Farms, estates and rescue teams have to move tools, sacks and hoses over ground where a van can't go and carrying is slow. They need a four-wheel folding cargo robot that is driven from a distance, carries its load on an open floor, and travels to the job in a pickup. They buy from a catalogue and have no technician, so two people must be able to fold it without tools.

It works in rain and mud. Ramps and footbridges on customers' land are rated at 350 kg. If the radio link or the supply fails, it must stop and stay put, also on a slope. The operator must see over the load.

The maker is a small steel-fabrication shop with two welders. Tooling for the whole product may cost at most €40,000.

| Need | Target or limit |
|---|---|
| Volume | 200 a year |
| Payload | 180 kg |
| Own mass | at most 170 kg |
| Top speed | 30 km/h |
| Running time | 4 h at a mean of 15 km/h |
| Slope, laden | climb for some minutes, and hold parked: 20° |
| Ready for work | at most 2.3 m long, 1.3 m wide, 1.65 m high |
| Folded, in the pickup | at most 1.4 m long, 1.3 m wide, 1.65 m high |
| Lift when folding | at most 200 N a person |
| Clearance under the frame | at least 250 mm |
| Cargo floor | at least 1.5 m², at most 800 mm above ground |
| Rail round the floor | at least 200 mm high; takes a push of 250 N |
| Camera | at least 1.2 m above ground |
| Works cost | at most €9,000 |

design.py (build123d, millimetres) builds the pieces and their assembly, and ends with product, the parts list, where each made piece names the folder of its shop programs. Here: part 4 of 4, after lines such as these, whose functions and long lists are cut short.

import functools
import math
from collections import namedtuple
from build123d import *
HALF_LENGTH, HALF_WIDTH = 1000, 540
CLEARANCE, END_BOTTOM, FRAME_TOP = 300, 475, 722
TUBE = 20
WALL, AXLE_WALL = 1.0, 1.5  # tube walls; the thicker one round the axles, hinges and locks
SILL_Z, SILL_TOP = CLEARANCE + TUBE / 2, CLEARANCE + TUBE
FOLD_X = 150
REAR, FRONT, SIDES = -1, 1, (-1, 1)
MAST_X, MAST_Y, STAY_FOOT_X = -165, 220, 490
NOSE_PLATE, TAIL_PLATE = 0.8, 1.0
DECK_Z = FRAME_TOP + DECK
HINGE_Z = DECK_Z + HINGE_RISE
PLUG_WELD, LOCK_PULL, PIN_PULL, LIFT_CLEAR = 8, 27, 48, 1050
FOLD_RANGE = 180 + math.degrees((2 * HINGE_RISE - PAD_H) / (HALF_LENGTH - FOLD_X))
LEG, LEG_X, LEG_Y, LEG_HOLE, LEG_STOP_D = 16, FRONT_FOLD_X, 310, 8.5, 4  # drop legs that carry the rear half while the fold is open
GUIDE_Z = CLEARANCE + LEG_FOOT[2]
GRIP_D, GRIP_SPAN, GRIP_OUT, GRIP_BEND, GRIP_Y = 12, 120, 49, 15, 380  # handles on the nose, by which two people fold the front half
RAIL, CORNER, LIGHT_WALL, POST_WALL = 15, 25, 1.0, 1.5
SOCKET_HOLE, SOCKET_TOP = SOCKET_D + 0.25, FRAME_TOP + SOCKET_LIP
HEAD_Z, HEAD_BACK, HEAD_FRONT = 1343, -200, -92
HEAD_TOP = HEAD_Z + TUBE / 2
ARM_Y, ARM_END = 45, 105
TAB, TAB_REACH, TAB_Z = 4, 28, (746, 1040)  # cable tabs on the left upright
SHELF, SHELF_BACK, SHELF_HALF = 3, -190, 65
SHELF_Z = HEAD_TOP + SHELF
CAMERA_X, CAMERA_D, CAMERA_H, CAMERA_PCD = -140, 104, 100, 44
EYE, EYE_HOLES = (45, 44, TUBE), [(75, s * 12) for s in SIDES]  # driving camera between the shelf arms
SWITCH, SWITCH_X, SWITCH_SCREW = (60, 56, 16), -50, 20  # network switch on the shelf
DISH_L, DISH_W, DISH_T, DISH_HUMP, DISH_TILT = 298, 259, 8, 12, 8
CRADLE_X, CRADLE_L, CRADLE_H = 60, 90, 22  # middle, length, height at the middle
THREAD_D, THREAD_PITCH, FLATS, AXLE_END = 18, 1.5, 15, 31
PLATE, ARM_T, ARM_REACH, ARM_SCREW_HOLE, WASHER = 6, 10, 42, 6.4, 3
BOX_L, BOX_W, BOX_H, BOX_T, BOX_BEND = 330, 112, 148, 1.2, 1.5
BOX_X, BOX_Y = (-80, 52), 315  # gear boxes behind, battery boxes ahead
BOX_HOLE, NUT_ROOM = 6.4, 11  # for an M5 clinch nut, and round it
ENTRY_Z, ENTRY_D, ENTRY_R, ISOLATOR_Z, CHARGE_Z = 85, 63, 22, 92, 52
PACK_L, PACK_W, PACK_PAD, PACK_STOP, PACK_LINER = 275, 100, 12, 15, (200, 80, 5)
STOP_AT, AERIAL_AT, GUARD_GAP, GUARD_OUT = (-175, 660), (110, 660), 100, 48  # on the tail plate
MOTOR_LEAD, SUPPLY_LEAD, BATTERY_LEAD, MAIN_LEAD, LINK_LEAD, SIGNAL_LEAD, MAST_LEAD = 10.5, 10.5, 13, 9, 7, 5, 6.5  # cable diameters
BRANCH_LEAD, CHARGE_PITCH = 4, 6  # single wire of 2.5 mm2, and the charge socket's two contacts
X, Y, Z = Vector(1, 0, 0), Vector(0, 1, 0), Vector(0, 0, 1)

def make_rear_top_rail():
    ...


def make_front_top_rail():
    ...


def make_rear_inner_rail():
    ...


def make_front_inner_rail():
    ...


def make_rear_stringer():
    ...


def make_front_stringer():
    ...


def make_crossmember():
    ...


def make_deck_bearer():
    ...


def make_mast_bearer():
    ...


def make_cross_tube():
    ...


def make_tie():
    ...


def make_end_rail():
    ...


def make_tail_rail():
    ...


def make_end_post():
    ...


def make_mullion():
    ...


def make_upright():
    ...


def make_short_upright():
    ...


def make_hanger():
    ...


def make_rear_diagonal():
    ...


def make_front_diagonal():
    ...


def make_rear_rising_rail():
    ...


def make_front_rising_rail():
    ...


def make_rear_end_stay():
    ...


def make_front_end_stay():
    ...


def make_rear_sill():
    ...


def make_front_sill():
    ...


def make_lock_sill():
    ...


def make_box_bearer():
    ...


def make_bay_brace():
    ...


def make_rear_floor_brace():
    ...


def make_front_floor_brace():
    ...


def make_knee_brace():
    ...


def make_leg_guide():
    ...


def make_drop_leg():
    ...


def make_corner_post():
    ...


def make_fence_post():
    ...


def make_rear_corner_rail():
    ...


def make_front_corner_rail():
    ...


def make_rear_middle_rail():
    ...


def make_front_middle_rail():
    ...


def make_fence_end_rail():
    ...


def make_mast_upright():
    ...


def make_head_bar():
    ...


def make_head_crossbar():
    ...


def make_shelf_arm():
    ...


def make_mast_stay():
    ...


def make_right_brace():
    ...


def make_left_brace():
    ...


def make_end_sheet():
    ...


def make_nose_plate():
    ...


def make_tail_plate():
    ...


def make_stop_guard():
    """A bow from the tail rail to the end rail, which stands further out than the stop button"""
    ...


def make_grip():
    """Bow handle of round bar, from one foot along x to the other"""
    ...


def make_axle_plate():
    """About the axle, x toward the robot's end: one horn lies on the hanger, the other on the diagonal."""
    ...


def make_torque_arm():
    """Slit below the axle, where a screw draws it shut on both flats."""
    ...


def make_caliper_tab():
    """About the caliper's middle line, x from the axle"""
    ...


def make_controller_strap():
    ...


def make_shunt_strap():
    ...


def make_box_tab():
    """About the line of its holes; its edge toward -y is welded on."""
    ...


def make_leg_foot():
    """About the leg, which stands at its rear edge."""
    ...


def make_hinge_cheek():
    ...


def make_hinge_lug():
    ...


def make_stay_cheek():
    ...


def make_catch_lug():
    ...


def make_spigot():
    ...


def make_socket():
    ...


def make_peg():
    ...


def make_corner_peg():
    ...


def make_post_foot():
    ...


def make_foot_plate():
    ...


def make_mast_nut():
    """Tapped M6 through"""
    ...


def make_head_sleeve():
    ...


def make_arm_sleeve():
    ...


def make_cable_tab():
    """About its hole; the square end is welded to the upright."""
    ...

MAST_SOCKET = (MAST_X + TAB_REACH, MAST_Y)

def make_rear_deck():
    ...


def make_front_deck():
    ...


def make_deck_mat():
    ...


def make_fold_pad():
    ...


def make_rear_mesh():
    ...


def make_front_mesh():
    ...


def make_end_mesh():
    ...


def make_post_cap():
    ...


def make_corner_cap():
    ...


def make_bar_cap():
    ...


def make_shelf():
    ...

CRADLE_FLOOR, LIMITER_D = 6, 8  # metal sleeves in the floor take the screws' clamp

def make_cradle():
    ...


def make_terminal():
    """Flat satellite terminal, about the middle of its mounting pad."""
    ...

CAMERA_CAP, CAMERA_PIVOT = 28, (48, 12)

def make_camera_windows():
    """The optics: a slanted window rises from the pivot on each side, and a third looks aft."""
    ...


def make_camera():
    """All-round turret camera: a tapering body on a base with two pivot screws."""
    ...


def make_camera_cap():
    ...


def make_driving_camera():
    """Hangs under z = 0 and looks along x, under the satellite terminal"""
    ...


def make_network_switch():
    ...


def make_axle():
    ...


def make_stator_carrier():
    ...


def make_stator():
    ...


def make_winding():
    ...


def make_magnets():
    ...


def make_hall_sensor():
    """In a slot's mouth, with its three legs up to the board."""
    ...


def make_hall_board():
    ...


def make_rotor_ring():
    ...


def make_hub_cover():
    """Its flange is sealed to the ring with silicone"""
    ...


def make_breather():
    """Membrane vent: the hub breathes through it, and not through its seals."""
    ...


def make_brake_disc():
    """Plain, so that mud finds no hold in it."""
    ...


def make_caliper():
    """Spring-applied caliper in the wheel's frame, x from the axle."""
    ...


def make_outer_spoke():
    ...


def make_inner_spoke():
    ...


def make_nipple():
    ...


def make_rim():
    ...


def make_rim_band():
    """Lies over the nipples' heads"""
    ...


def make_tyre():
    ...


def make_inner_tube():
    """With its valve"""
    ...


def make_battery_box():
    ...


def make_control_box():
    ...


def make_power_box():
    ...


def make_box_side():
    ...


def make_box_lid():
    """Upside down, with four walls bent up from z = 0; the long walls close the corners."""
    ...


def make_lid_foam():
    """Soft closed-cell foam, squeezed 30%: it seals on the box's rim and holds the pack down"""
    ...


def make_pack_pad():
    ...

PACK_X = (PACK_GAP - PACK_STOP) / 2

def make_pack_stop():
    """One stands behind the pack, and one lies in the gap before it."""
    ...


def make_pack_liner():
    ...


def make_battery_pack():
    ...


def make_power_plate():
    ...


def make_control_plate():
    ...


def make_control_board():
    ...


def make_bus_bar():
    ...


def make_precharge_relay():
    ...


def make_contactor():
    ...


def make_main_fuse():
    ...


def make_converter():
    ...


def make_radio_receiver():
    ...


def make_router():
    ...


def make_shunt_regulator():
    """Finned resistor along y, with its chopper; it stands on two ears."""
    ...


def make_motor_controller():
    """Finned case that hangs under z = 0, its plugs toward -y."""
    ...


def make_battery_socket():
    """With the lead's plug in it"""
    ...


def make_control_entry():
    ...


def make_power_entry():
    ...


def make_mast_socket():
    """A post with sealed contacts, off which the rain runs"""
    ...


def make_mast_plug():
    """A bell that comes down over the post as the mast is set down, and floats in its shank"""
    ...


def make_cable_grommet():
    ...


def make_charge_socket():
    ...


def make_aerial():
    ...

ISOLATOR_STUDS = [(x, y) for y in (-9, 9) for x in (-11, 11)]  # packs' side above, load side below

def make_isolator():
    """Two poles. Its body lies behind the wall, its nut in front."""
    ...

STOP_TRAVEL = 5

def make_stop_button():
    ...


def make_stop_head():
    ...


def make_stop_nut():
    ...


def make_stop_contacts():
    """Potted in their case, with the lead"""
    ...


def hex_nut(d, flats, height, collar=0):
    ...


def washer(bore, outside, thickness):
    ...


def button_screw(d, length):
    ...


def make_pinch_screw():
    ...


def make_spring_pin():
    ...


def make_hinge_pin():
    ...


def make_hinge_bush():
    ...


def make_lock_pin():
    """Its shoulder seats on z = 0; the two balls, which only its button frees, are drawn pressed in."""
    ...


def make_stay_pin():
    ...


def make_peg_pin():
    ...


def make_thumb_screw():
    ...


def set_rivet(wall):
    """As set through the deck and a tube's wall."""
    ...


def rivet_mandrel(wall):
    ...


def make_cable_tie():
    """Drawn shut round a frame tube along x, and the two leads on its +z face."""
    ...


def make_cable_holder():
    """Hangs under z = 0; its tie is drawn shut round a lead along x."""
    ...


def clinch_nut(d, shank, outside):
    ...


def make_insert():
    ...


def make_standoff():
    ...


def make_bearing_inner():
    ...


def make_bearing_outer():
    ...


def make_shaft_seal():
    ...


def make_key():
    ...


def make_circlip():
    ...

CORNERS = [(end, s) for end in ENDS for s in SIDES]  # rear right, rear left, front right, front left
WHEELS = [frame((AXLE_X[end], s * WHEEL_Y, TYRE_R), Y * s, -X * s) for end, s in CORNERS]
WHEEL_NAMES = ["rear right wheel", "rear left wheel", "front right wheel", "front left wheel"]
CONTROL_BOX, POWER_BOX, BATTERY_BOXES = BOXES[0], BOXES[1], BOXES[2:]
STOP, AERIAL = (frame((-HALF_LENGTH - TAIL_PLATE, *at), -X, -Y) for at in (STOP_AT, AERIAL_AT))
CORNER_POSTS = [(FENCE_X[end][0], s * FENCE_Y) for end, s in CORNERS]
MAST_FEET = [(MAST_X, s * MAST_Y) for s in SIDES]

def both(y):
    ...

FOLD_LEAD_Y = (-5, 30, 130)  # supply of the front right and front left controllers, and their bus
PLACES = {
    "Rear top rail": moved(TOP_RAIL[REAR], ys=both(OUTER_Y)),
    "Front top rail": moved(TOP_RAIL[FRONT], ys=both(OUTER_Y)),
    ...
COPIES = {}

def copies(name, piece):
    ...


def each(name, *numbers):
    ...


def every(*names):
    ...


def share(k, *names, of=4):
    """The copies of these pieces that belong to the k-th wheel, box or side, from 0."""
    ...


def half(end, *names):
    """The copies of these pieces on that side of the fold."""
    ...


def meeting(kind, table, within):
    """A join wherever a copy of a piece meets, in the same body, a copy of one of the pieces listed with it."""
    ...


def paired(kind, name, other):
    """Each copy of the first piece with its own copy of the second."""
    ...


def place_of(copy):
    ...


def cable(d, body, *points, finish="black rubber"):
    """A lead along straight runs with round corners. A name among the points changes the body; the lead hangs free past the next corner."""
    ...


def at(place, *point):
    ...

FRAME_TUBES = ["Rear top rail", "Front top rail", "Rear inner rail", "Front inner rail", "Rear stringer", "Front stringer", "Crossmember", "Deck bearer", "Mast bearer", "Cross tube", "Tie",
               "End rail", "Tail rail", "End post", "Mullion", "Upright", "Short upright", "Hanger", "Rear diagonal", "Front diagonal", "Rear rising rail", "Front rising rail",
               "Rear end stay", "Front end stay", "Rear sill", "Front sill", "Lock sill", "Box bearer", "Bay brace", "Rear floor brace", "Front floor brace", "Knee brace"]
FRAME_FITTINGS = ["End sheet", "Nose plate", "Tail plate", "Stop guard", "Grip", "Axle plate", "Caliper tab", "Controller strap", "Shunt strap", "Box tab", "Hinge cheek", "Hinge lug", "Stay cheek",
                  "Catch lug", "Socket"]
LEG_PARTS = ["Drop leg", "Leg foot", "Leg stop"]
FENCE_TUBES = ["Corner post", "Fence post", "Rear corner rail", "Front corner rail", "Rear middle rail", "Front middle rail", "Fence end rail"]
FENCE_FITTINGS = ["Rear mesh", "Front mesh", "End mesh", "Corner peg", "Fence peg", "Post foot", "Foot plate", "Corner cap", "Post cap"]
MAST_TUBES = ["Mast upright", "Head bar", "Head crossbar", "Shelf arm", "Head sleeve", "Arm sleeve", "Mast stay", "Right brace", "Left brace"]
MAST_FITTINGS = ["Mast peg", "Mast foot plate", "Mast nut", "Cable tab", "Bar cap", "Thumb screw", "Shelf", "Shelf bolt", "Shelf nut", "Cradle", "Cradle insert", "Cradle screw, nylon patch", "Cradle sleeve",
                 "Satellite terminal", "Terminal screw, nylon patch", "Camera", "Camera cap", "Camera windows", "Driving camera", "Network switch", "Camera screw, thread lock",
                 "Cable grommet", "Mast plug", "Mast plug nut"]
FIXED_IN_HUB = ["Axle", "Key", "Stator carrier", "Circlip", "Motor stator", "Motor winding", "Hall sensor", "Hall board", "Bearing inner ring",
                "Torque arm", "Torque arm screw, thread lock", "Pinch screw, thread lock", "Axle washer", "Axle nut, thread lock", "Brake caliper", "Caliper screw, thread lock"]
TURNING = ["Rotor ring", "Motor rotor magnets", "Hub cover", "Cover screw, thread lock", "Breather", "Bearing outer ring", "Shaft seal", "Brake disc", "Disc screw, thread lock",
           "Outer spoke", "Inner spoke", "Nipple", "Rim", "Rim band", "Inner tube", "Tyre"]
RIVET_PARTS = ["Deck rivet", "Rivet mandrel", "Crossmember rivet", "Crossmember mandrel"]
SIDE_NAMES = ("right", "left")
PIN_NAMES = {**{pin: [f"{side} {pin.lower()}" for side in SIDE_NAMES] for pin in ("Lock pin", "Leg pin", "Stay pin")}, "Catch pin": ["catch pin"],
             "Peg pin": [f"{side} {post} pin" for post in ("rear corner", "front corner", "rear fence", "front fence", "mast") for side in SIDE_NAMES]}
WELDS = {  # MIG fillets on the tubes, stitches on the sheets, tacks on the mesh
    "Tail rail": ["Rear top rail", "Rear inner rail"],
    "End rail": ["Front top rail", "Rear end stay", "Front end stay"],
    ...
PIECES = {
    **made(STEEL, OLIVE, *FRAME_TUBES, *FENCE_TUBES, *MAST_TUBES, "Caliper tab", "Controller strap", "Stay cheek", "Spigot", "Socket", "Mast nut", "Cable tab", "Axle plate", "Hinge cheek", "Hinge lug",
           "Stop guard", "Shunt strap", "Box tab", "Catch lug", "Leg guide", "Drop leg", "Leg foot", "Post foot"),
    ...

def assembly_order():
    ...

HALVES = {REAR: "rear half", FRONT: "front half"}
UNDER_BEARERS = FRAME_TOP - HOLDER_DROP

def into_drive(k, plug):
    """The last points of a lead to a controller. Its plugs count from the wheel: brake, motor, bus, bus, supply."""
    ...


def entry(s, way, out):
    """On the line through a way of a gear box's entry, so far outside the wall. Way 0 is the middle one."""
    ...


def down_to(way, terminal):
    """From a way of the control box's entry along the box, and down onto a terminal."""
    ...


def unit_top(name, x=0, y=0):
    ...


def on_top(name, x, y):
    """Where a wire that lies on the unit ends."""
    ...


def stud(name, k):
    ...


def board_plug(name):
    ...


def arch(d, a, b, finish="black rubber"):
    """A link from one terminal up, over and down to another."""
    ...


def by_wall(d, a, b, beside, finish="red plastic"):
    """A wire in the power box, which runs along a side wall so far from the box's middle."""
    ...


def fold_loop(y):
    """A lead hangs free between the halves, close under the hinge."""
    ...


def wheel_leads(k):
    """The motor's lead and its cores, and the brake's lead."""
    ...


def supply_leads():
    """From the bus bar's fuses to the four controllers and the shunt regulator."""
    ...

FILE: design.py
def power_leads():
    """Packs, isolator, fuse, contactor and bus bar; precharge, converter and charge socket."""
    *poles, plus, minus = (at(PLACES["Isolator switch"][0], x, y, 46) for x, y in ISOLATOR_STUDS)
    leads, over = [], SILL_TOP + BOX_H - 18
    for box, way, out, pole in zip(BATTERY_BOXES, (3, 2), (195, 95), poles[::-1]):
        plug, bend, inside = at(box, -BOX_L / 2 - 36, 0, ENTRY_Z), entry(1, way, out), entry(1, way, -30)
        leads.append(cable(BATTERY_LEAD, HALVES[REAR], plug, (plug.X, bend.Y, plug.Z), bend, inside, (inside.X, inside.Y + 70, over), (pole.X, pole.Y - 70, over), pole - Y * 16, pole))
        for y, colour in ((-7, "red"), (7, "black")):  # the pack's own leads, from the back of the socket
            points = [(15 - BOX_L / 2, y, ENTRY_Z + 10), (15 - BOX_L / 2, y, BOX_H - 22), (PACK_X - PACK_L / 2, y, BOX_H - 22)]
            leads.append(cable(6.5, HALVES[REAR], *[at(box, *point) for point in points], finish=f"{colour} rubber"))
    fuse_in, fuse_out, small_in, small_out, charge_out, charge_in = (stud("Main fuse", k) for k in range(6))
    switch_in, switch_out = (stud("Contactor", k) for k in range(2))
    plus_bar, minus_bar, ground = stud("Bus bar", 4), stud("Bus bar", 6), on_top("Converter", 0, 30)
    charge, beside = at(PLACES["Charge socket"][0], 0, 0, -14), BOX_X[0] - 43
    charge_minus, charge_plus = (charge + X * x for x in both(CHARGE_PITCH / 2))
    pack_plus, pack_minus = (pole + Y * 6 for pole in poles)
    return leads + [
        cable(MAIN_LEAD, HALVES[REAR], minus, minus - Y * 15, (beside, minus.Y - 65, minus.Z), (beside, minus_bar.Y + 22, minus_bar.Z + 5), minus_bar),
        cable(MAIN_LEAD, HALVES[REAR], plus, (fuse_in.X, fuse_in.Y, plus.Z), fuse_in, finish="red plastic"),
        arch(MAIN_LEAD, fuse_out, switch_in, "red plastic"), arch(MAIN_LEAD, switch_out, plus_bar, "red plastic"),
        by_wall(2.5, small_out, stud("Precharge relay", 1), -52), by_wall(2.5, stud("Precharge relay", 0), plus_bar, 50), arch(3, small_out, unit_top("Converter", 0, 15), "red plastic"),
        by_wall(3, ground, minus_bar - Z * 3, -48, "black plastic"),
        cable(BRANCH_LEAD, HALVES[REAR], fuse_in - Z * 3, small_in - Z * 3, finish="red plastic"),
        cable(BRANCH_LEAD, HALVES[REAR], charge_plus, charge_plus - Y * 45, charge_in + (0, 14, 9), charge_in, finish="red plastic"), by_wall(BRANCH_LEAD, charge_out, pack_plus, 44),
        cable(BRANCH_LEAD, HALVES[REAR], charge_minus, *[(x, pack_minus.Y, z) for x, z in ((charge_minus.X, charge.Z), (beside, charge.Z), (beside, pack_minus.Z))], pack_minus, finish="black plastic"),
        by_wall(2.5, on_top("Converter", 0, -30), on_top("Contactor", 18, -25), 48), by_wall(2.5, on_top("Converter", 16, -30), on_top("Precharge relay", 0, -28), 52),  # coils
        cable(LINK_LEAD, HALVES[REAR], unit_top("Converter", -20), unit_top("Converter", -20) + Z * 46, *down_to(0, board_plug("supply")))]


def signal_leads():
    d, rear, bus_y = SIGNAL_LEAD, HALVES[REAR], FOLD_LEAD_Y[2]

    def control(way, out, terminal):
        return [entry(-1, way, out), *down_to(way, terminal)]

    def over(point, z=UNDER_BEARERS):
        return Vector(point.X, point.Y, z)

    leads = [cable(d, rear, *control(1, 25, board_plug("bus"))[::-1], over(entry(-1, 1, 25), 620), *into_drive(0, 2)),
             cable(d, rear, *into_drive(0, 3)[::-1], *into_drive(1, 2)),
             cable(d, rear, *into_drive(1, 3)[::-1], (0, bus_y, UNDER_BEARERS), *fold_loop(bus_y), (FOLD_X + 135, bus_y, UNDER_BEARERS), *into_drive(3, 3)),
             cable(d, HALVES[FRONT], *into_drive(3, 2)[::-1], *into_drive(2, 2))]
    for start, way, out, terminal in ((at(STOP, 0, 0, -55), 4, 30, board_plug("stop")), (at(AERIAL, 0, 0, -12), 2, 45, unit_top("Router", 0, -15))):
        last = control(way, out, terminal)
        leads.append(cable(d, rear, start, start + X * 50, over(start + X * 120), (MAST_X - 70, start.Y, UNDER_BEARERS), over(last[0], 560), *last))
    for x, way, out, terminal in ((3.5, 5, 60, board_plug("mast")), (-3.5, 3, 70, unit_top("Router", -20, 15))):  # the mast's supply, and its network
        socket, last = Vector(*MAST_SOCKET, DECK_Z - 16) + X * x, control(way, out, terminal)
        leads.append(cable(d, rear, socket, socket - Z * 110, over(last[0], 520), *last))
    return leads + [arch(4, board_plug("router"), unit_top("Router", 0, 28)), arch(3, board_plug("receiver"), unit_top("Radio receiver", 0, -15)),
                    arch(3, unit_top("Radio receiver", 0, -30), unit_top("Router", 20, -30))]


def mast_leads():
    """Up behind the left upright, through the grommet, and in a slack rise to the switch; from there to both cameras and the terminal."""
    (x, y), behind, bar = MAST_SOCKET, MAST_Y + (RAIL + MAST_LEAD) / 2 + 1, HEAD_FRONT - TUBE / 2
    lying, port, (pivot, turret) = HEAD_TOP + MAST_LEAD / 2 + 0.5, SHELF_Z + SWITCH[2] / 2, CAMERA_PIVOT
    front, side, port_x = SWITCH_X + SWITCH[0] / 2, SWITCH[1] / 2, SWITCH_X + 10
    socket = at(PLACES["Satellite terminal"][0], -1 - CRADLE_L / 2, 0, DISH_HUMP / 2)
    return [cable(MAST_LEAD, "mast", (x, y, TAB_Z[0] + 14), (x, y, 785), (x - 14, behind + 4, 825), (MAST_X, behind, 865), (MAST_X, behind, 935), (x - 14, behind + 4, 975), (x, y, 1015),
                  (x, y, 1060), (x + 13, y, 1095), (x - 9, y, 1165), (x, y, 1280), (x, y - 30, HEAD_Z - 15), (x, y - 45, port + 4), (x, 100, port), (port_x, 85, port), (port_x, side, port)),
            cable(MAST_LEAD, "mast", (CAMERA_X, -pivot, SHELF_Z + turret), (CAMERA_X - 8, -SHELF_HALF - 25, port + 6), (CAMERA_X - 8, 15 - MAST_Y, port + 6), (bar, 15 - MAST_Y, lying),
                  (bar, -SHELF_HALF - 40, lying), (port_x, -SHELF_HALF - 10, port), (port_x, -side, port)),
            cable(SIGNAL_LEAD, "mast", (front, 0, port), (front + 7, 0, port), socket - X * 7, socket),
            cable(4, "mast", (SWITCH_X, 0, SHELF_Z), (SWITCH_X, 0, HEAD_Z - 2), (ARM_END - EYE[0], 0, HEAD_Z - 2))]


if __name__ == "__main__":
    assembly = Compound(children=[
        *copies("Rear top rail", make_rear_top_rail()),  # Rear top rail
        *copies("Front top rail", make_front_top_rail()),  # Front top rail
        *copies("Rear inner rail", make_rear_inner_rail()),  # Rear inner rail
        *copies("Front inner rail", make_front_inner_rail()),  # Front inner rail
        *copies("Rear stringer", make_rear_stringer()),  # Rear stringer
        *copies("Front stringer", make_front_stringer()),  # Front stringer
        *copies("Crossmember", make_crossmember()),  # Crossmember
        *copies("Deck bearer", make_deck_bearer()),  # Deck bearer
        *copies("Mast bearer", make_mast_bearer()),  # Mast bearer
        *copies("Cross tube", make_cross_tube()),  # Cross tube
        *copies("Tie", make_tie()),  # Tie
        *copies("End rail", make_end_rail()),  # End rail
        *copies("Tail rail", make_tail_rail()),  # Tail rail
        *copies("End post", make_end_post()),  # End post
        *copies("Mullion", make_mullion()),  # Mullion
        *copies("Upright", make_upright()),  # Upright
        *copies("Short upright", make_short_upright()),  # Short upright
        *copies("Hanger", make_hanger()),  # Hanger
        *copies("Rear diagonal", make_rear_diagonal()),  # Rear diagonal
        *copies("Front diagonal", make_front_diagonal()),  # Front diagonal
        *copies("Rear rising rail", make_rear_rising_rail()),  # Rear rising rail
        *copies("Front rising rail", make_front_rising_rail()),  # Front rising rail
        *copies("Rear end stay", make_rear_end_stay()),  # Rear end stay
        *copies("Front end stay", make_front_end_stay()),  # Front end stay
        *copies("Rear sill", make_rear_sill()),  # Rear sill
        *copies("Front sill", make_front_sill()),  # Front sill
        *copies("Lock sill", make_lock_sill()),  # Lock sill
        *copies("Box bearer", make_box_bearer()),  # Box bearer
        *copies("Bay brace", make_bay_brace()),  # Bay brace
        *copies("Rear floor brace", make_rear_floor_brace()),  # Rear floor brace
        *copies("Front floor brace", make_front_floor_brace()),  # Front floor brace
        *copies("Knee brace", make_knee_brace()),  # Knee brace
        *copies("End sheet", make_end_sheet()),  # End sheet
        *copies("Nose plate", make_nose_plate()),  # Nose plate
        *copies("Tail plate", make_tail_plate()),  # Tail plate
        *copies("Stop guard", make_stop_guard()),  # Stop guard
        *copies("Grip", make_grip()),  # Grip
        *copies("Axle plate", make_axle_plate()),  # Axle plate
        *copies("Caliper tab", make_caliper_tab()),  # Caliper tab
        *copies("Controller strap", make_controller_strap()),  # Controller strap
        *copies("Shunt strap", make_shunt_strap()),  # Shunt strap
        *copies("Box tab", make_box_tab()),  # Box tab
        *copies("Catch lug", make_catch_lug()),  # Catch lug
        *copies("Hinge cheek", make_hinge_cheek()),  # Hinge cheek
        *copies("Hinge lug", make_hinge_lug()),  # Hinge lug
        *copies("Stay cheek", make_stay_cheek()),  # Stay cheek
        *copies("Spigot", make_spigot()),  # Spigot
        *copies("Socket", make_socket()),  # Socket
        *copies("Hinge bush", make_hinge_bush()),  # Hinge bush
        *copies("Hinge pin", make_hinge_pin()),  # Hinge pin
        *copies("Hinge washer", washer(10.5, 20, 2)),  # Hinge washer
        *copies("Hinge nut", hex_nut(10, 16, 8.4, 3)),  # Hinge nut
        *copies("Lock pin", make_lock_pin()),  # Lock pin
        *copies("Catch pin", make_lock_pin()),  # Catch pin
        *copies("Leg guide", make_leg_guide()),  # Leg guide
        *copies("Drop leg", make_drop_leg()),  # Drop leg
        *copies("Leg foot", make_leg_foot()),  # Leg foot
        *copies("Leg stop", make_spring_pin()),  # Leg stop
        *copies("Leg pin", make_lock_pin()),  # Leg pin
        *copies("Rear deck", make_rear_deck()),  # Rear deck
        *copies("Front deck", make_front_deck()),  # Front deck
        *copies("Deck rivet", set_rivet(WALL)),  # Deck rivet
        *copies("Rivet mandrel", rivet_mandrel(WALL)),  # Rivet mandrel
        *copies("Crossmember rivet", set_rivet(AXLE_WALL)),  # Crossmember rivet
        *copies("Crossmember mandrel", rivet_mandrel(AXLE_WALL)),  # Crossmember mandrel
        *copies("Fold pad", make_fold_pad()),  # Fold pad
        *copies("Deck mat", make_deck_mat()),  # Deck mat
        *copies("Corner post", make_corner_post()),  # Corner post
        *copies("Fence post", make_fence_post()),  # Fence post
        *copies("Rear corner rail", make_rear_corner_rail()),  # Rear corner rail
        *copies("Front corner rail", make_front_corner_rail()),  # Front corner rail
        *copies("Rear middle rail", make_rear_middle_rail()),  # Rear middle rail
        *copies("Front middle rail", make_front_middle_rail()),  # Front middle rail
        *copies("Fence end rail", make_fence_end_rail()),  # Fence end rail
        *copies("Rear mesh", make_rear_mesh()),  # Rear mesh
        *copies("Front mesh", make_front_mesh()),  # Front mesh
        *copies("End mesh", make_end_mesh()),  # End mesh
        *copies("Corner peg", make_corner_peg()),  # Corner peg
        *copies("Fence peg", make_peg()),  # Fence peg
        *copies("Post foot", make_post_foot()),  # Post foot
        *copies("Foot plate", make_foot_plate()),  # Foot plate
        *copies("Corner cap", make_corner_cap()),  # Corner cap
        *copies("Post cap", make_post_cap()),  # Post cap
        *copies("Mast upright", make_mast_upright()),  # Mast upright
        *copies("Mast peg", make_peg()),  # Mast peg
        *copies("Mast foot plate", make_foot_plate()),  # Mast foot plate
        *copies("Mast nut", make_mast_nut()),  # Mast nut
        *copies("Cable tab", make_cable_tab()),  # Cable tab
        *copies("Head bar", make_head_bar()),  # Head bar
        *copies("Head crossbar", make_head_crossbar()),  # Head crossbar
        *copies("Shelf arm", make_shelf_arm()),  # Shelf arm
        *copies("Head sleeve", make_head_sleeve()),  # Head sleeve
        *copies("Arm sleeve", make_arm_sleeve()),  # Arm sleeve
        *copies("Mast stay", make_mast_stay()),  # Mast stay
        *copies("Right brace", make_right_brace()),  # Right brace
        *copies("Left brace", make_left_brace()),  # Left brace
        *copies("Bar cap", make_bar_cap()),  # Bar cap
        *copies("Thumb screw", make_thumb_screw()),  # Thumb screw
        *copies("Stay pin", make_stay_pin()),  # Stay pin
        *copies("Peg pin", make_peg_pin()),  # Peg pin
        *copies("Shelf", make_shelf()),  # Shelf
        *copies("Shelf bolt", button_screw(5, 30)),  # Shelf bolt
        *copies("Shelf nut", hex_nut(5, 8, 4.7, 1.5)),  # Shelf nut
        *copies("Cradle", make_cradle()),  # Cradle
        *copies("Cradle insert", make_insert()),  # Cradle insert
        *copies("Cradle screw, nylon patch", button_screw(5, 30)),  # Cradle screw, nylon patch
        *copies("Cradle sleeve", washer(5.3, LIMITER_D, CRADLE_FLOOR)),  # Cradle sleeve
        *copies("Satellite terminal", make_terminal()),  # Satellite terminal
        *copies("Terminal screw, nylon patch", button_screw(5, 12)),  # Terminal screw, nylon patch
        *copies("Camera", make_camera()),  # Camera
        *copies("Camera cap", make_camera_cap()),  # Camera cap
        *copies("Camera windows", make_camera_windows()),  # Camera windows
        *copies("Network switch", make_network_switch()),  # Network switch
        *copies("Driving camera", make_driving_camera()),  # Driving camera
        *copies("Camera screw, thread lock", button_screw(4, 8)),  # Camera screw, thread lock
        *copies("Cable grommet", make_cable_grommet()),  # Cable grommet
        *copies("Mast plug", make_mast_plug()),  # Mast plug
        *copies("Mast plug nut", hex_nut(16, 19, 4)),  # Mast plug nut
        *copies("Mast socket", make_mast_socket()),  # Mast socket
        *copies("Axle", make_axle()),  # Axle
        *copies("Key", make_key()),  # Key
        *copies("Stator carrier", make_stator_carrier()),  # Stator carrier
        *copies("Circlip", make_circlip()),  # Circlip
        *copies("Motor stator", make_stator()),  # Motor stator
        *copies("Motor winding", make_winding()),  # Motor winding
        *copies("Hall sensor", make_hall_sensor()),  # Hall sensor
        *copies("Hall board", make_hall_board()),  # Hall board
        *copies("Rotor ring", make_rotor_ring()),  # Rotor ring
        *copies("Motor rotor magnets", make_magnets()),  # Motor rotor magnets
        *copies("Hub cover", make_hub_cover()),  # Hub cover
        *copies("Cover screw, thread lock", button_screw(4, 8)),  # Cover screw, thread lock
        *copies("Breather", make_breather()),  # Breather
        *copies("Bearing inner ring", make_bearing_inner()),  # Bearing inner ring
        *copies("Bearing outer ring", make_bearing_outer()),  # Bearing outer ring
        *copies("Shaft seal", make_shaft_seal()),  # Shaft seal
        *copies("Outer spoke", make_outer_spoke()),  # Outer spoke
        *copies("Inner spoke", make_inner_spoke()),  # Inner spoke
        *copies("Nipple", make_nipple()),  # Nipple
        *copies("Rim", make_rim()),  # Rim
        *copies("Rim band", make_rim_band()),  # Rim band
        *copies("Inner tube", make_inner_tube()),  # Inner tube
        *copies("Tyre", make_tyre()),  # Tyre
        *copies("Brake disc", make_brake_disc()),  # Brake disc
        *copies("Disc screw, thread lock", button_screw(5, 10)),  # Disc screw, thread lock
        *copies("Brake caliper", make_caliper()),  # Brake caliper
        *copies("Caliper screw, thread lock", button_screw(6, 14)),  # Caliper screw, thread lock
        *copies("Torque arm", make_torque_arm()),  # Torque arm
        *copies("Torque arm screw, thread lock", button_screw(6, 16)),  # Torque arm screw, thread lock
        *copies("Pinch screw, thread lock", make_pinch_screw()),  # Pinch screw, thread lock
        *copies("Axle washer", washer(19, 34, WASHER)),  # Axle washer
        *copies("Axle nut, thread lock", hex_nut(THREAD_D, 27, 9)),  # Axle nut, thread lock
        *copies("Control box", make_control_box()),  # Control box
        *copies("Power box", make_power_box()),  # Power box
        *copies("Battery box", make_battery_box()),  # Battery box
        *copies("Box side", make_box_side()),  # Box side
        *copies("Clinch nut", clinch_nut(4, 5.4, 7.9)),  # Clinch nut
        *copies("Floor nut", clinch_nut(5, BOX_HOLE, 8.7)),  # Floor nut
        *copies("Box screw, thread lock", button_screw(5, 8)),  # Box screw, thread lock
        *copies("Box lid", make_box_lid()),  # Box lid
        *copies("Lid foam", make_lid_foam()),  # Lid foam
        *copies("Lid screw, thread lock", button_screw(4, 6)),  # Lid screw, thread lock
        *copies("Control entry", make_control_entry()),  # Control entry
        *copies("Power entry", make_power_entry()),  # Power entry
        *copies("Battery socket", make_battery_socket()),  # Battery socket
        *copies("Battery socket nut", hex_nut(25, 30, 5)),  # Battery socket nut
        *copies("Pack pad", make_pack_pad()),  # Pack pad
        *copies("Pack stop", make_pack_stop()),  # Pack stop
        *copies("Pack liner", make_pack_liner()),  # Pack liner
        *copies("Battery pack", make_battery_pack()),  # Battery pack
        *copies("Control plate", make_control_plate()),  # Control plate
        *copies("Power plate", make_power_plate()),  # Power plate
        *copies("Radio receiver", make_radio_receiver()),  # Radio receiver
        *copies("Router", make_router()),  # Router
        *copies("Bus bar", make_bus_bar()),  # Bus bar
        *copies("Precharge relay", make_precharge_relay()),  # Precharge relay
        *copies("Contactor", make_contactor()),  # Contactor
        *copies("Main fuse", make_main_fuse()),  # Main fuse
        *copies("Converter", make_converter()),  # Converter
        *copies("Gear screw, nylon patch", button_screw(4, 10)),  # Gear screw, nylon patch
        *copies("Standoff", make_standoff()),  # Standoff
        *copies("Control board", make_control_board()),  # Control board
        *copies("Board screw, thread lock", button_screw(3, 6)),  # Board screw, thread lock
        *copies("Isolator switch", make_isolator()),  # Isolator switch
        *copies("Isolator nut", hex_nut(22, 27, 5)),  # Isolator nut
        *copies("Charge socket", make_charge_socket()),  # Charge socket
        *copies("Panel nut", hex_nut(16, 19, 4)),  # Panel nut
        *copies("Motor controller", make_motor_controller()),  # Motor controller
        *copies("Controller screw, thread lock", button_screw(4, 6)),  # Controller screw, thread lock
        *copies("Shunt regulator", make_shunt_regulator()),  # Shunt regulator
        *copies("Shunt screw, thread lock", button_screw(4, 6)),  # Shunt screw, thread lock
        *copies("Emergency stop body", make_stop_button()),  # Emergency stop body
        *copies("Emergency stop head", make_stop_head()),  # Emergency stop head
        *copies("Emergency stop nut", make_stop_nut()),  # Emergency stop nut
        *copies("Emergency stop contacts", make_stop_contacts()),  # Emergency stop contacts
        *copies("Aerial", make_aerial()),  # Aerial
        *copies("Cable tie", make_cable_tie()),  # Cable tie
        *copies("Cable holder", make_cable_holder()),  # Cable holder
    ])

    legs, pins = [f"{side} leg" for side in SIDE_NAMES], {name: copy for pin, names in PIN_NAMES.items() for name, copy in zip(names, each(pin))}
    bodies = {
        "rear half": half(REAR, *FRAME_TUBES, *FRAME_FITTINGS) + every("Spigot", "Leg guide"),
        "front half": half(FRONT, *FRAME_TUBES, *FRAME_FITTINGS, "Front deck", "Deck mat", *RIVET_PARTS, "Motor controller", "Controller screw, thread lock", "Cable tie", "Cable holder")
                      + each("Hinge bush") + share(1, *FIXED_IN_HUB, of=2),
        **{name: share(k, *TURNING) for k, name in enumerate(WHEEL_NAMES)},
        "rear fence": half(REAR, *FENCE_TUBES, *FENCE_FITTINGS),
        "front fence": half(FRONT, *FENCE_TUBES, *FENCE_FITTINGS),
        "mast": every(*MAST_TUBES, *MAST_FITTINGS),
        **{name: share(k, *LEG_PARTS, of=2) for k, name in enumerate(legs)},
        **{name: [copy] for name, copy in pins.items()},
        "stop button": each("Emergency stop head"),
    }
    locks, leg_pins, catch = (dict.fromkeys(PIN_NAMES[pin], LOCK_PULL) for pin in ("Lock pin", "Leg pin", "Catch pin"))
    loose_pins = dict.fromkeys(PIN_NAMES["Stay pin"] + PIN_NAMES["Peg pin"], PIN_PULL)
    front_pins = [name for name in pins if any(word in name for word in ("lock", "stay", "front"))]
    legs_down = dict.fromkeys(legs, CLEARANCE)
    lifted_off = {"mast": (MAST_FEET[0], ("stay", "mast")), "rear fence": (CORNER_POSTS[0], ("rear",)), "front fence": (CORNER_POSTS[2], ("front",))}  # a peg, and the pins that hold it
    product = {
        "name": "Four-wheel folding cargo utility robot, skid-steered outdoor vehicle",
        "yearly": 200,
        "pieces": PIECES,
        "bodies": bodies,
        "joins": [
            *meeting("weld", WELDS, bodies.values()),
            *meeting("press", {"Corner cap": ["Corner post"], "Post cap": ["Fence post"], "Bar cap": ["Head bar", "Shelf arm"], "Hinge bush": ["Hinge lug"], "Leg stop": ["Drop leg"]}, bodies.values()),
            *meeting("weld", {"Box side": ["Control box", "Power box", "Battery box"]}, [COPIES]),  # TIG, watertight
            *meeting("press", {**dict.fromkeys(["Clinch nut", "Floor nut"], ["Control box", "Power box", "Battery box"]), "Cradle insert": ["Cradle"]}, [COPIES]),
            *meeting("snap", {"Control entry": ["Control box"], "Power entry": ["Power box"], "Cable grommet": ["Cable tab"]}, [COPIES]),
            *paired("press", "Stator carrier", "Axle"), *paired("clamp", "Torque arm", "Axle"),
            *paired("press", "Bearing outer ring", "Hub cover"), *paired("press", "Shaft seal", "Hub cover"),
            *paired("glue", "Motor stator", "Stator carrier"), *paired("glue", "Motor rotor magnets", "Rotor ring"),
            *paired("glue", "Hall board", "Motor winding"), *paired("solder", "Hall sensor", "Hall board"),
            *paired("glue", "Fold pad", "Rear deck"), *paired("glue", "Deck mat", "Front deck"), *paired("glue", "Lid foam", "Box lid"), *paired("glue", "Pack stop", "Battery box"),
            *meeting("glue", {"Pack liner": ["Box side"], "Control plate": ["Control box"], "Power plate": ["Power box"]}, [COPIES]),
            *meeting("glue", {"Cable holder": ["Rear deck", "Front deck"]}, [COPIES]),
            *meeting("tie", {"Cable tie": ["Rear diagonal", "Front diagonal"]}, [COPIES]),
        ],
        "joints": [
            # The legs are let down and pinned at the longest setting that the ground allows before the lock pins are pulled; the rear half then stands on them and its wheels.
            {"name": "fold", "type": "hinge", "on": "rear half", "moves": "front half", "at": [FOLD_X, 0, HINGE_Z], "axis": [0, -1, 0], "range": [0, FOLD_RANGE],
             "holds_by": ["Lock pin-1", "Spigot-3"], "after": legs_down | locks | catch},
            *[{"name": name, "type": "hinge", "on": HALVES[end], "moves": name, "at": list(wheel.position), "axis": [0, 1, 0]} for name, wheel, (end, _) in zip(WHEEL_NAMES, WHEELS, CORNERS)],
            *[{"name": name, "type": "slide", "on": "rear half", "moves": name, "at": [LEG_X, s * LEG_Y, GUIDE_Z], "axis": [0, 0, -1], "range": [0, CLEARANCE],
               "holds_by": [f"Leg pin-{k}", f"Drop leg-{k}"], "after": {pin: LOCK_PULL}} for k, (name, pin, s) in enumerate(zip(legs, leg_pins, SIDES), 1)],
            *[{"name": name, "type": "slide", "on": HALVES[FRONT if name in front_pins else REAR], "moves": name, "at": list(place_of(pins[name]).origin),
               "axis": list(place_of(pins[name]).z_dir), "range": [0, pull], how: True}
              for how, pulls in (("comes_out", locks | leg_pins | catch), ("loose", loose_pins)) for name, pull in pulls.items()],
            *[{"name": name, "type": "slide", "on": "rear half", "moves": name, "at": [x, y, SOCKET_TOP], "axis": [0, 0, 1], "range": [0, LIFT_CLEAR], "loose": True,
               "after": {pin: PIN_PULL for pin in loose_pins if any(word in pin for word in words)}} for name, ((x, y), words) in lifted_off.items()],
            {"name": "stop button", "type": "slide", "on": "rear half", "moves": "stop button", "at": list(STOP.position), "axis": [1, 0, 0], "range": [0, STOP_TRAVEL],
             "holds_by": ["Emergency stop head-1", "Emergency stop body-1"]},
        ],
        "stops": [{"joint": "fold", "at": 0, "between": ["Crossmember-1", "Crossmember-2"]}, {"joint": "fold", "at": FOLD_RANGE, "between": ["Front deck-1", "Fold pad-1"]},
                  *[{"joint": name, "at": drop, "between": [f"{stop}-{k}", f"Leg guide-{k}"]} for k, name in enumerate(legs, 1) for drop, stop in ((0, "Leg foot"), (CLEARANCE, "Leg stop"))]],
        "rolls": {"along": [1, 0, 0], "wheels": [[name, f"Tyre-{k}"] for k, name in enumerate(WHEEL_NAMES, 1)]},
        "drives": [{"joint": name, "by": [f"Motor stator-{k}", f"Motor rotor magnets-{k}"], "rated": 68, "peak": 200, "speed": 1470, "brake": True} for k, name in enumerate(WHEEL_NAMES, 1)],
        "tools": [{"on": "Rear deck-1", "at": [0, 0, DECK_Z], "payload_kg": 180}],
        "carries": [{"on": ["Rear deck-1", "Front deck-1"], "newtons": 1770}],
        # 50.4 V, 160 A peak: two packs of 25 Ah, each with its own protection, by 2 x 10 mm2 to the 200 A isolator; by 25 mm2 to the 175 A fuse, the contactor
        #   and the fused bus bar. A 5 A fuse, linked to the main fuse's input, feeds the converter and the precharge (100 ohm).
        #   The charge socket lies ahead of the isolator, by 2 x 2.5 mm2: its plus through a 20 A fuse, its minus straight to the packs' stud.
        # Braking: before a descent the charge stops at 4.05 V a cell, which leaves 0.35 kWh (400 m down, laden). What full or cold packs refuse goes by 80 A and
        #   2 x 10 mm2 to the shunt regulator, which takes a 0.3 g stop from 30 km/h; the controllers then limit the speed downhill to its lasting 1 kW.
        # Each wheel: 50 A fuse, 2 x 6 mm2, its controller (40 A in; 155 A phase peak for 10 s), and the motor lead through the axle: three ETFE phases of 6 mm2
        #   to the winding, six cores to the Hall board (three Hall sensors, thermistor, 5 V). The lead ends in four staggered plugs of 8 mm, which pass
        #   torque arm, washer and nut. The controller's brake output pulls the caliper's magnet in with 1.2 A, and holds it with a third of that.
        # 12 V, 5 A behind 7.5 A: converter, link cable, control board. On the board each branch has its fuse: mast 3.2 A (switched; network switch, both cameras,
        #   satellite terminal), router 0.6 A, contactor and precharge coils 0.4 A by the link cable, the controllers' enable line, and the logic.
        # 5 V and 3.3 V, 0.3 A: on the control board, for the processor, the CAN transceiver and the radio receiver.
        # CAN and enable: control board, rear right, rear left, front left, front right controller. The aerial's lead goes to the router and the receiver.
        # Network: cameras and terminal, the switch, two pairs of the mast lead and its plug, and a lead of their own from the mast socket to the router.
        # Stop button: one NC contact feeds the contactor's coil, the other the enable line, without which the controllers give no torque and drop their brakes.
        #   Either stops the robot, and the processor watches both. It opens both itself on the operator's stop, or 0.3 s after the link is lost.
        "cables": [*[lead for k in range(4) for lead in wheel_leads(k)], *supply_leads(), *power_leads(), *signal_leads(), *mast_leads()],
        "order": assembly_order(),
        "show": [
            {"move": {"roll": 1500}, "seconds": 1.5},
            {"move": {name: 180 * s for name, (_, s) in zip(WHEEL_NAMES, CORNERS)}, "seconds": 1},
            {"move": {"roll": 0, **dict.fromkeys(WHEEL_NAMES, 0)}, "seconds": 1.5},
            {"move": leg_pins | catch | loose_pins, "seconds": 0.2},
            {"move": legs_down | dict.fromkeys(lifted_off, LIFT_CLEAR), "seconds": 0.7},
            {"move": locks | dict.fromkeys(leg_pins, 0), "seconds": 0.2},
            {"move": {"fold": FOLD_RANGE}, "seconds": 1.3},
            {"move": dict.fromkeys(catch, 0), "seconds": 0.2},
            {"move": catch, "seconds": 0.2},
            {"move": {"fold": 0}, "seconds": 1},
            {"move": leg_pins | dict.fromkeys(locks, 0), "seconds": 0.2},
            {"move": dict.fromkeys([*legs, *lifted_off], 0), "seconds": 0.7},
            {"move": dict.fromkeys(leg_pins | catch | loose_pins, 0), "seconds": 0.2},
        ],
        "spec": {"grams": 132000, "size": [2 * HALF_LENGTH + TAIL_PLATE + GUARD_OUT + GRIP_OUT + GRIP_D / 2, None, SHELF_Z + CAMERA_H], "volts": 50.4, "watts": 600, "run_hours": 4, "use": "vehicle, outdoor"},
    }
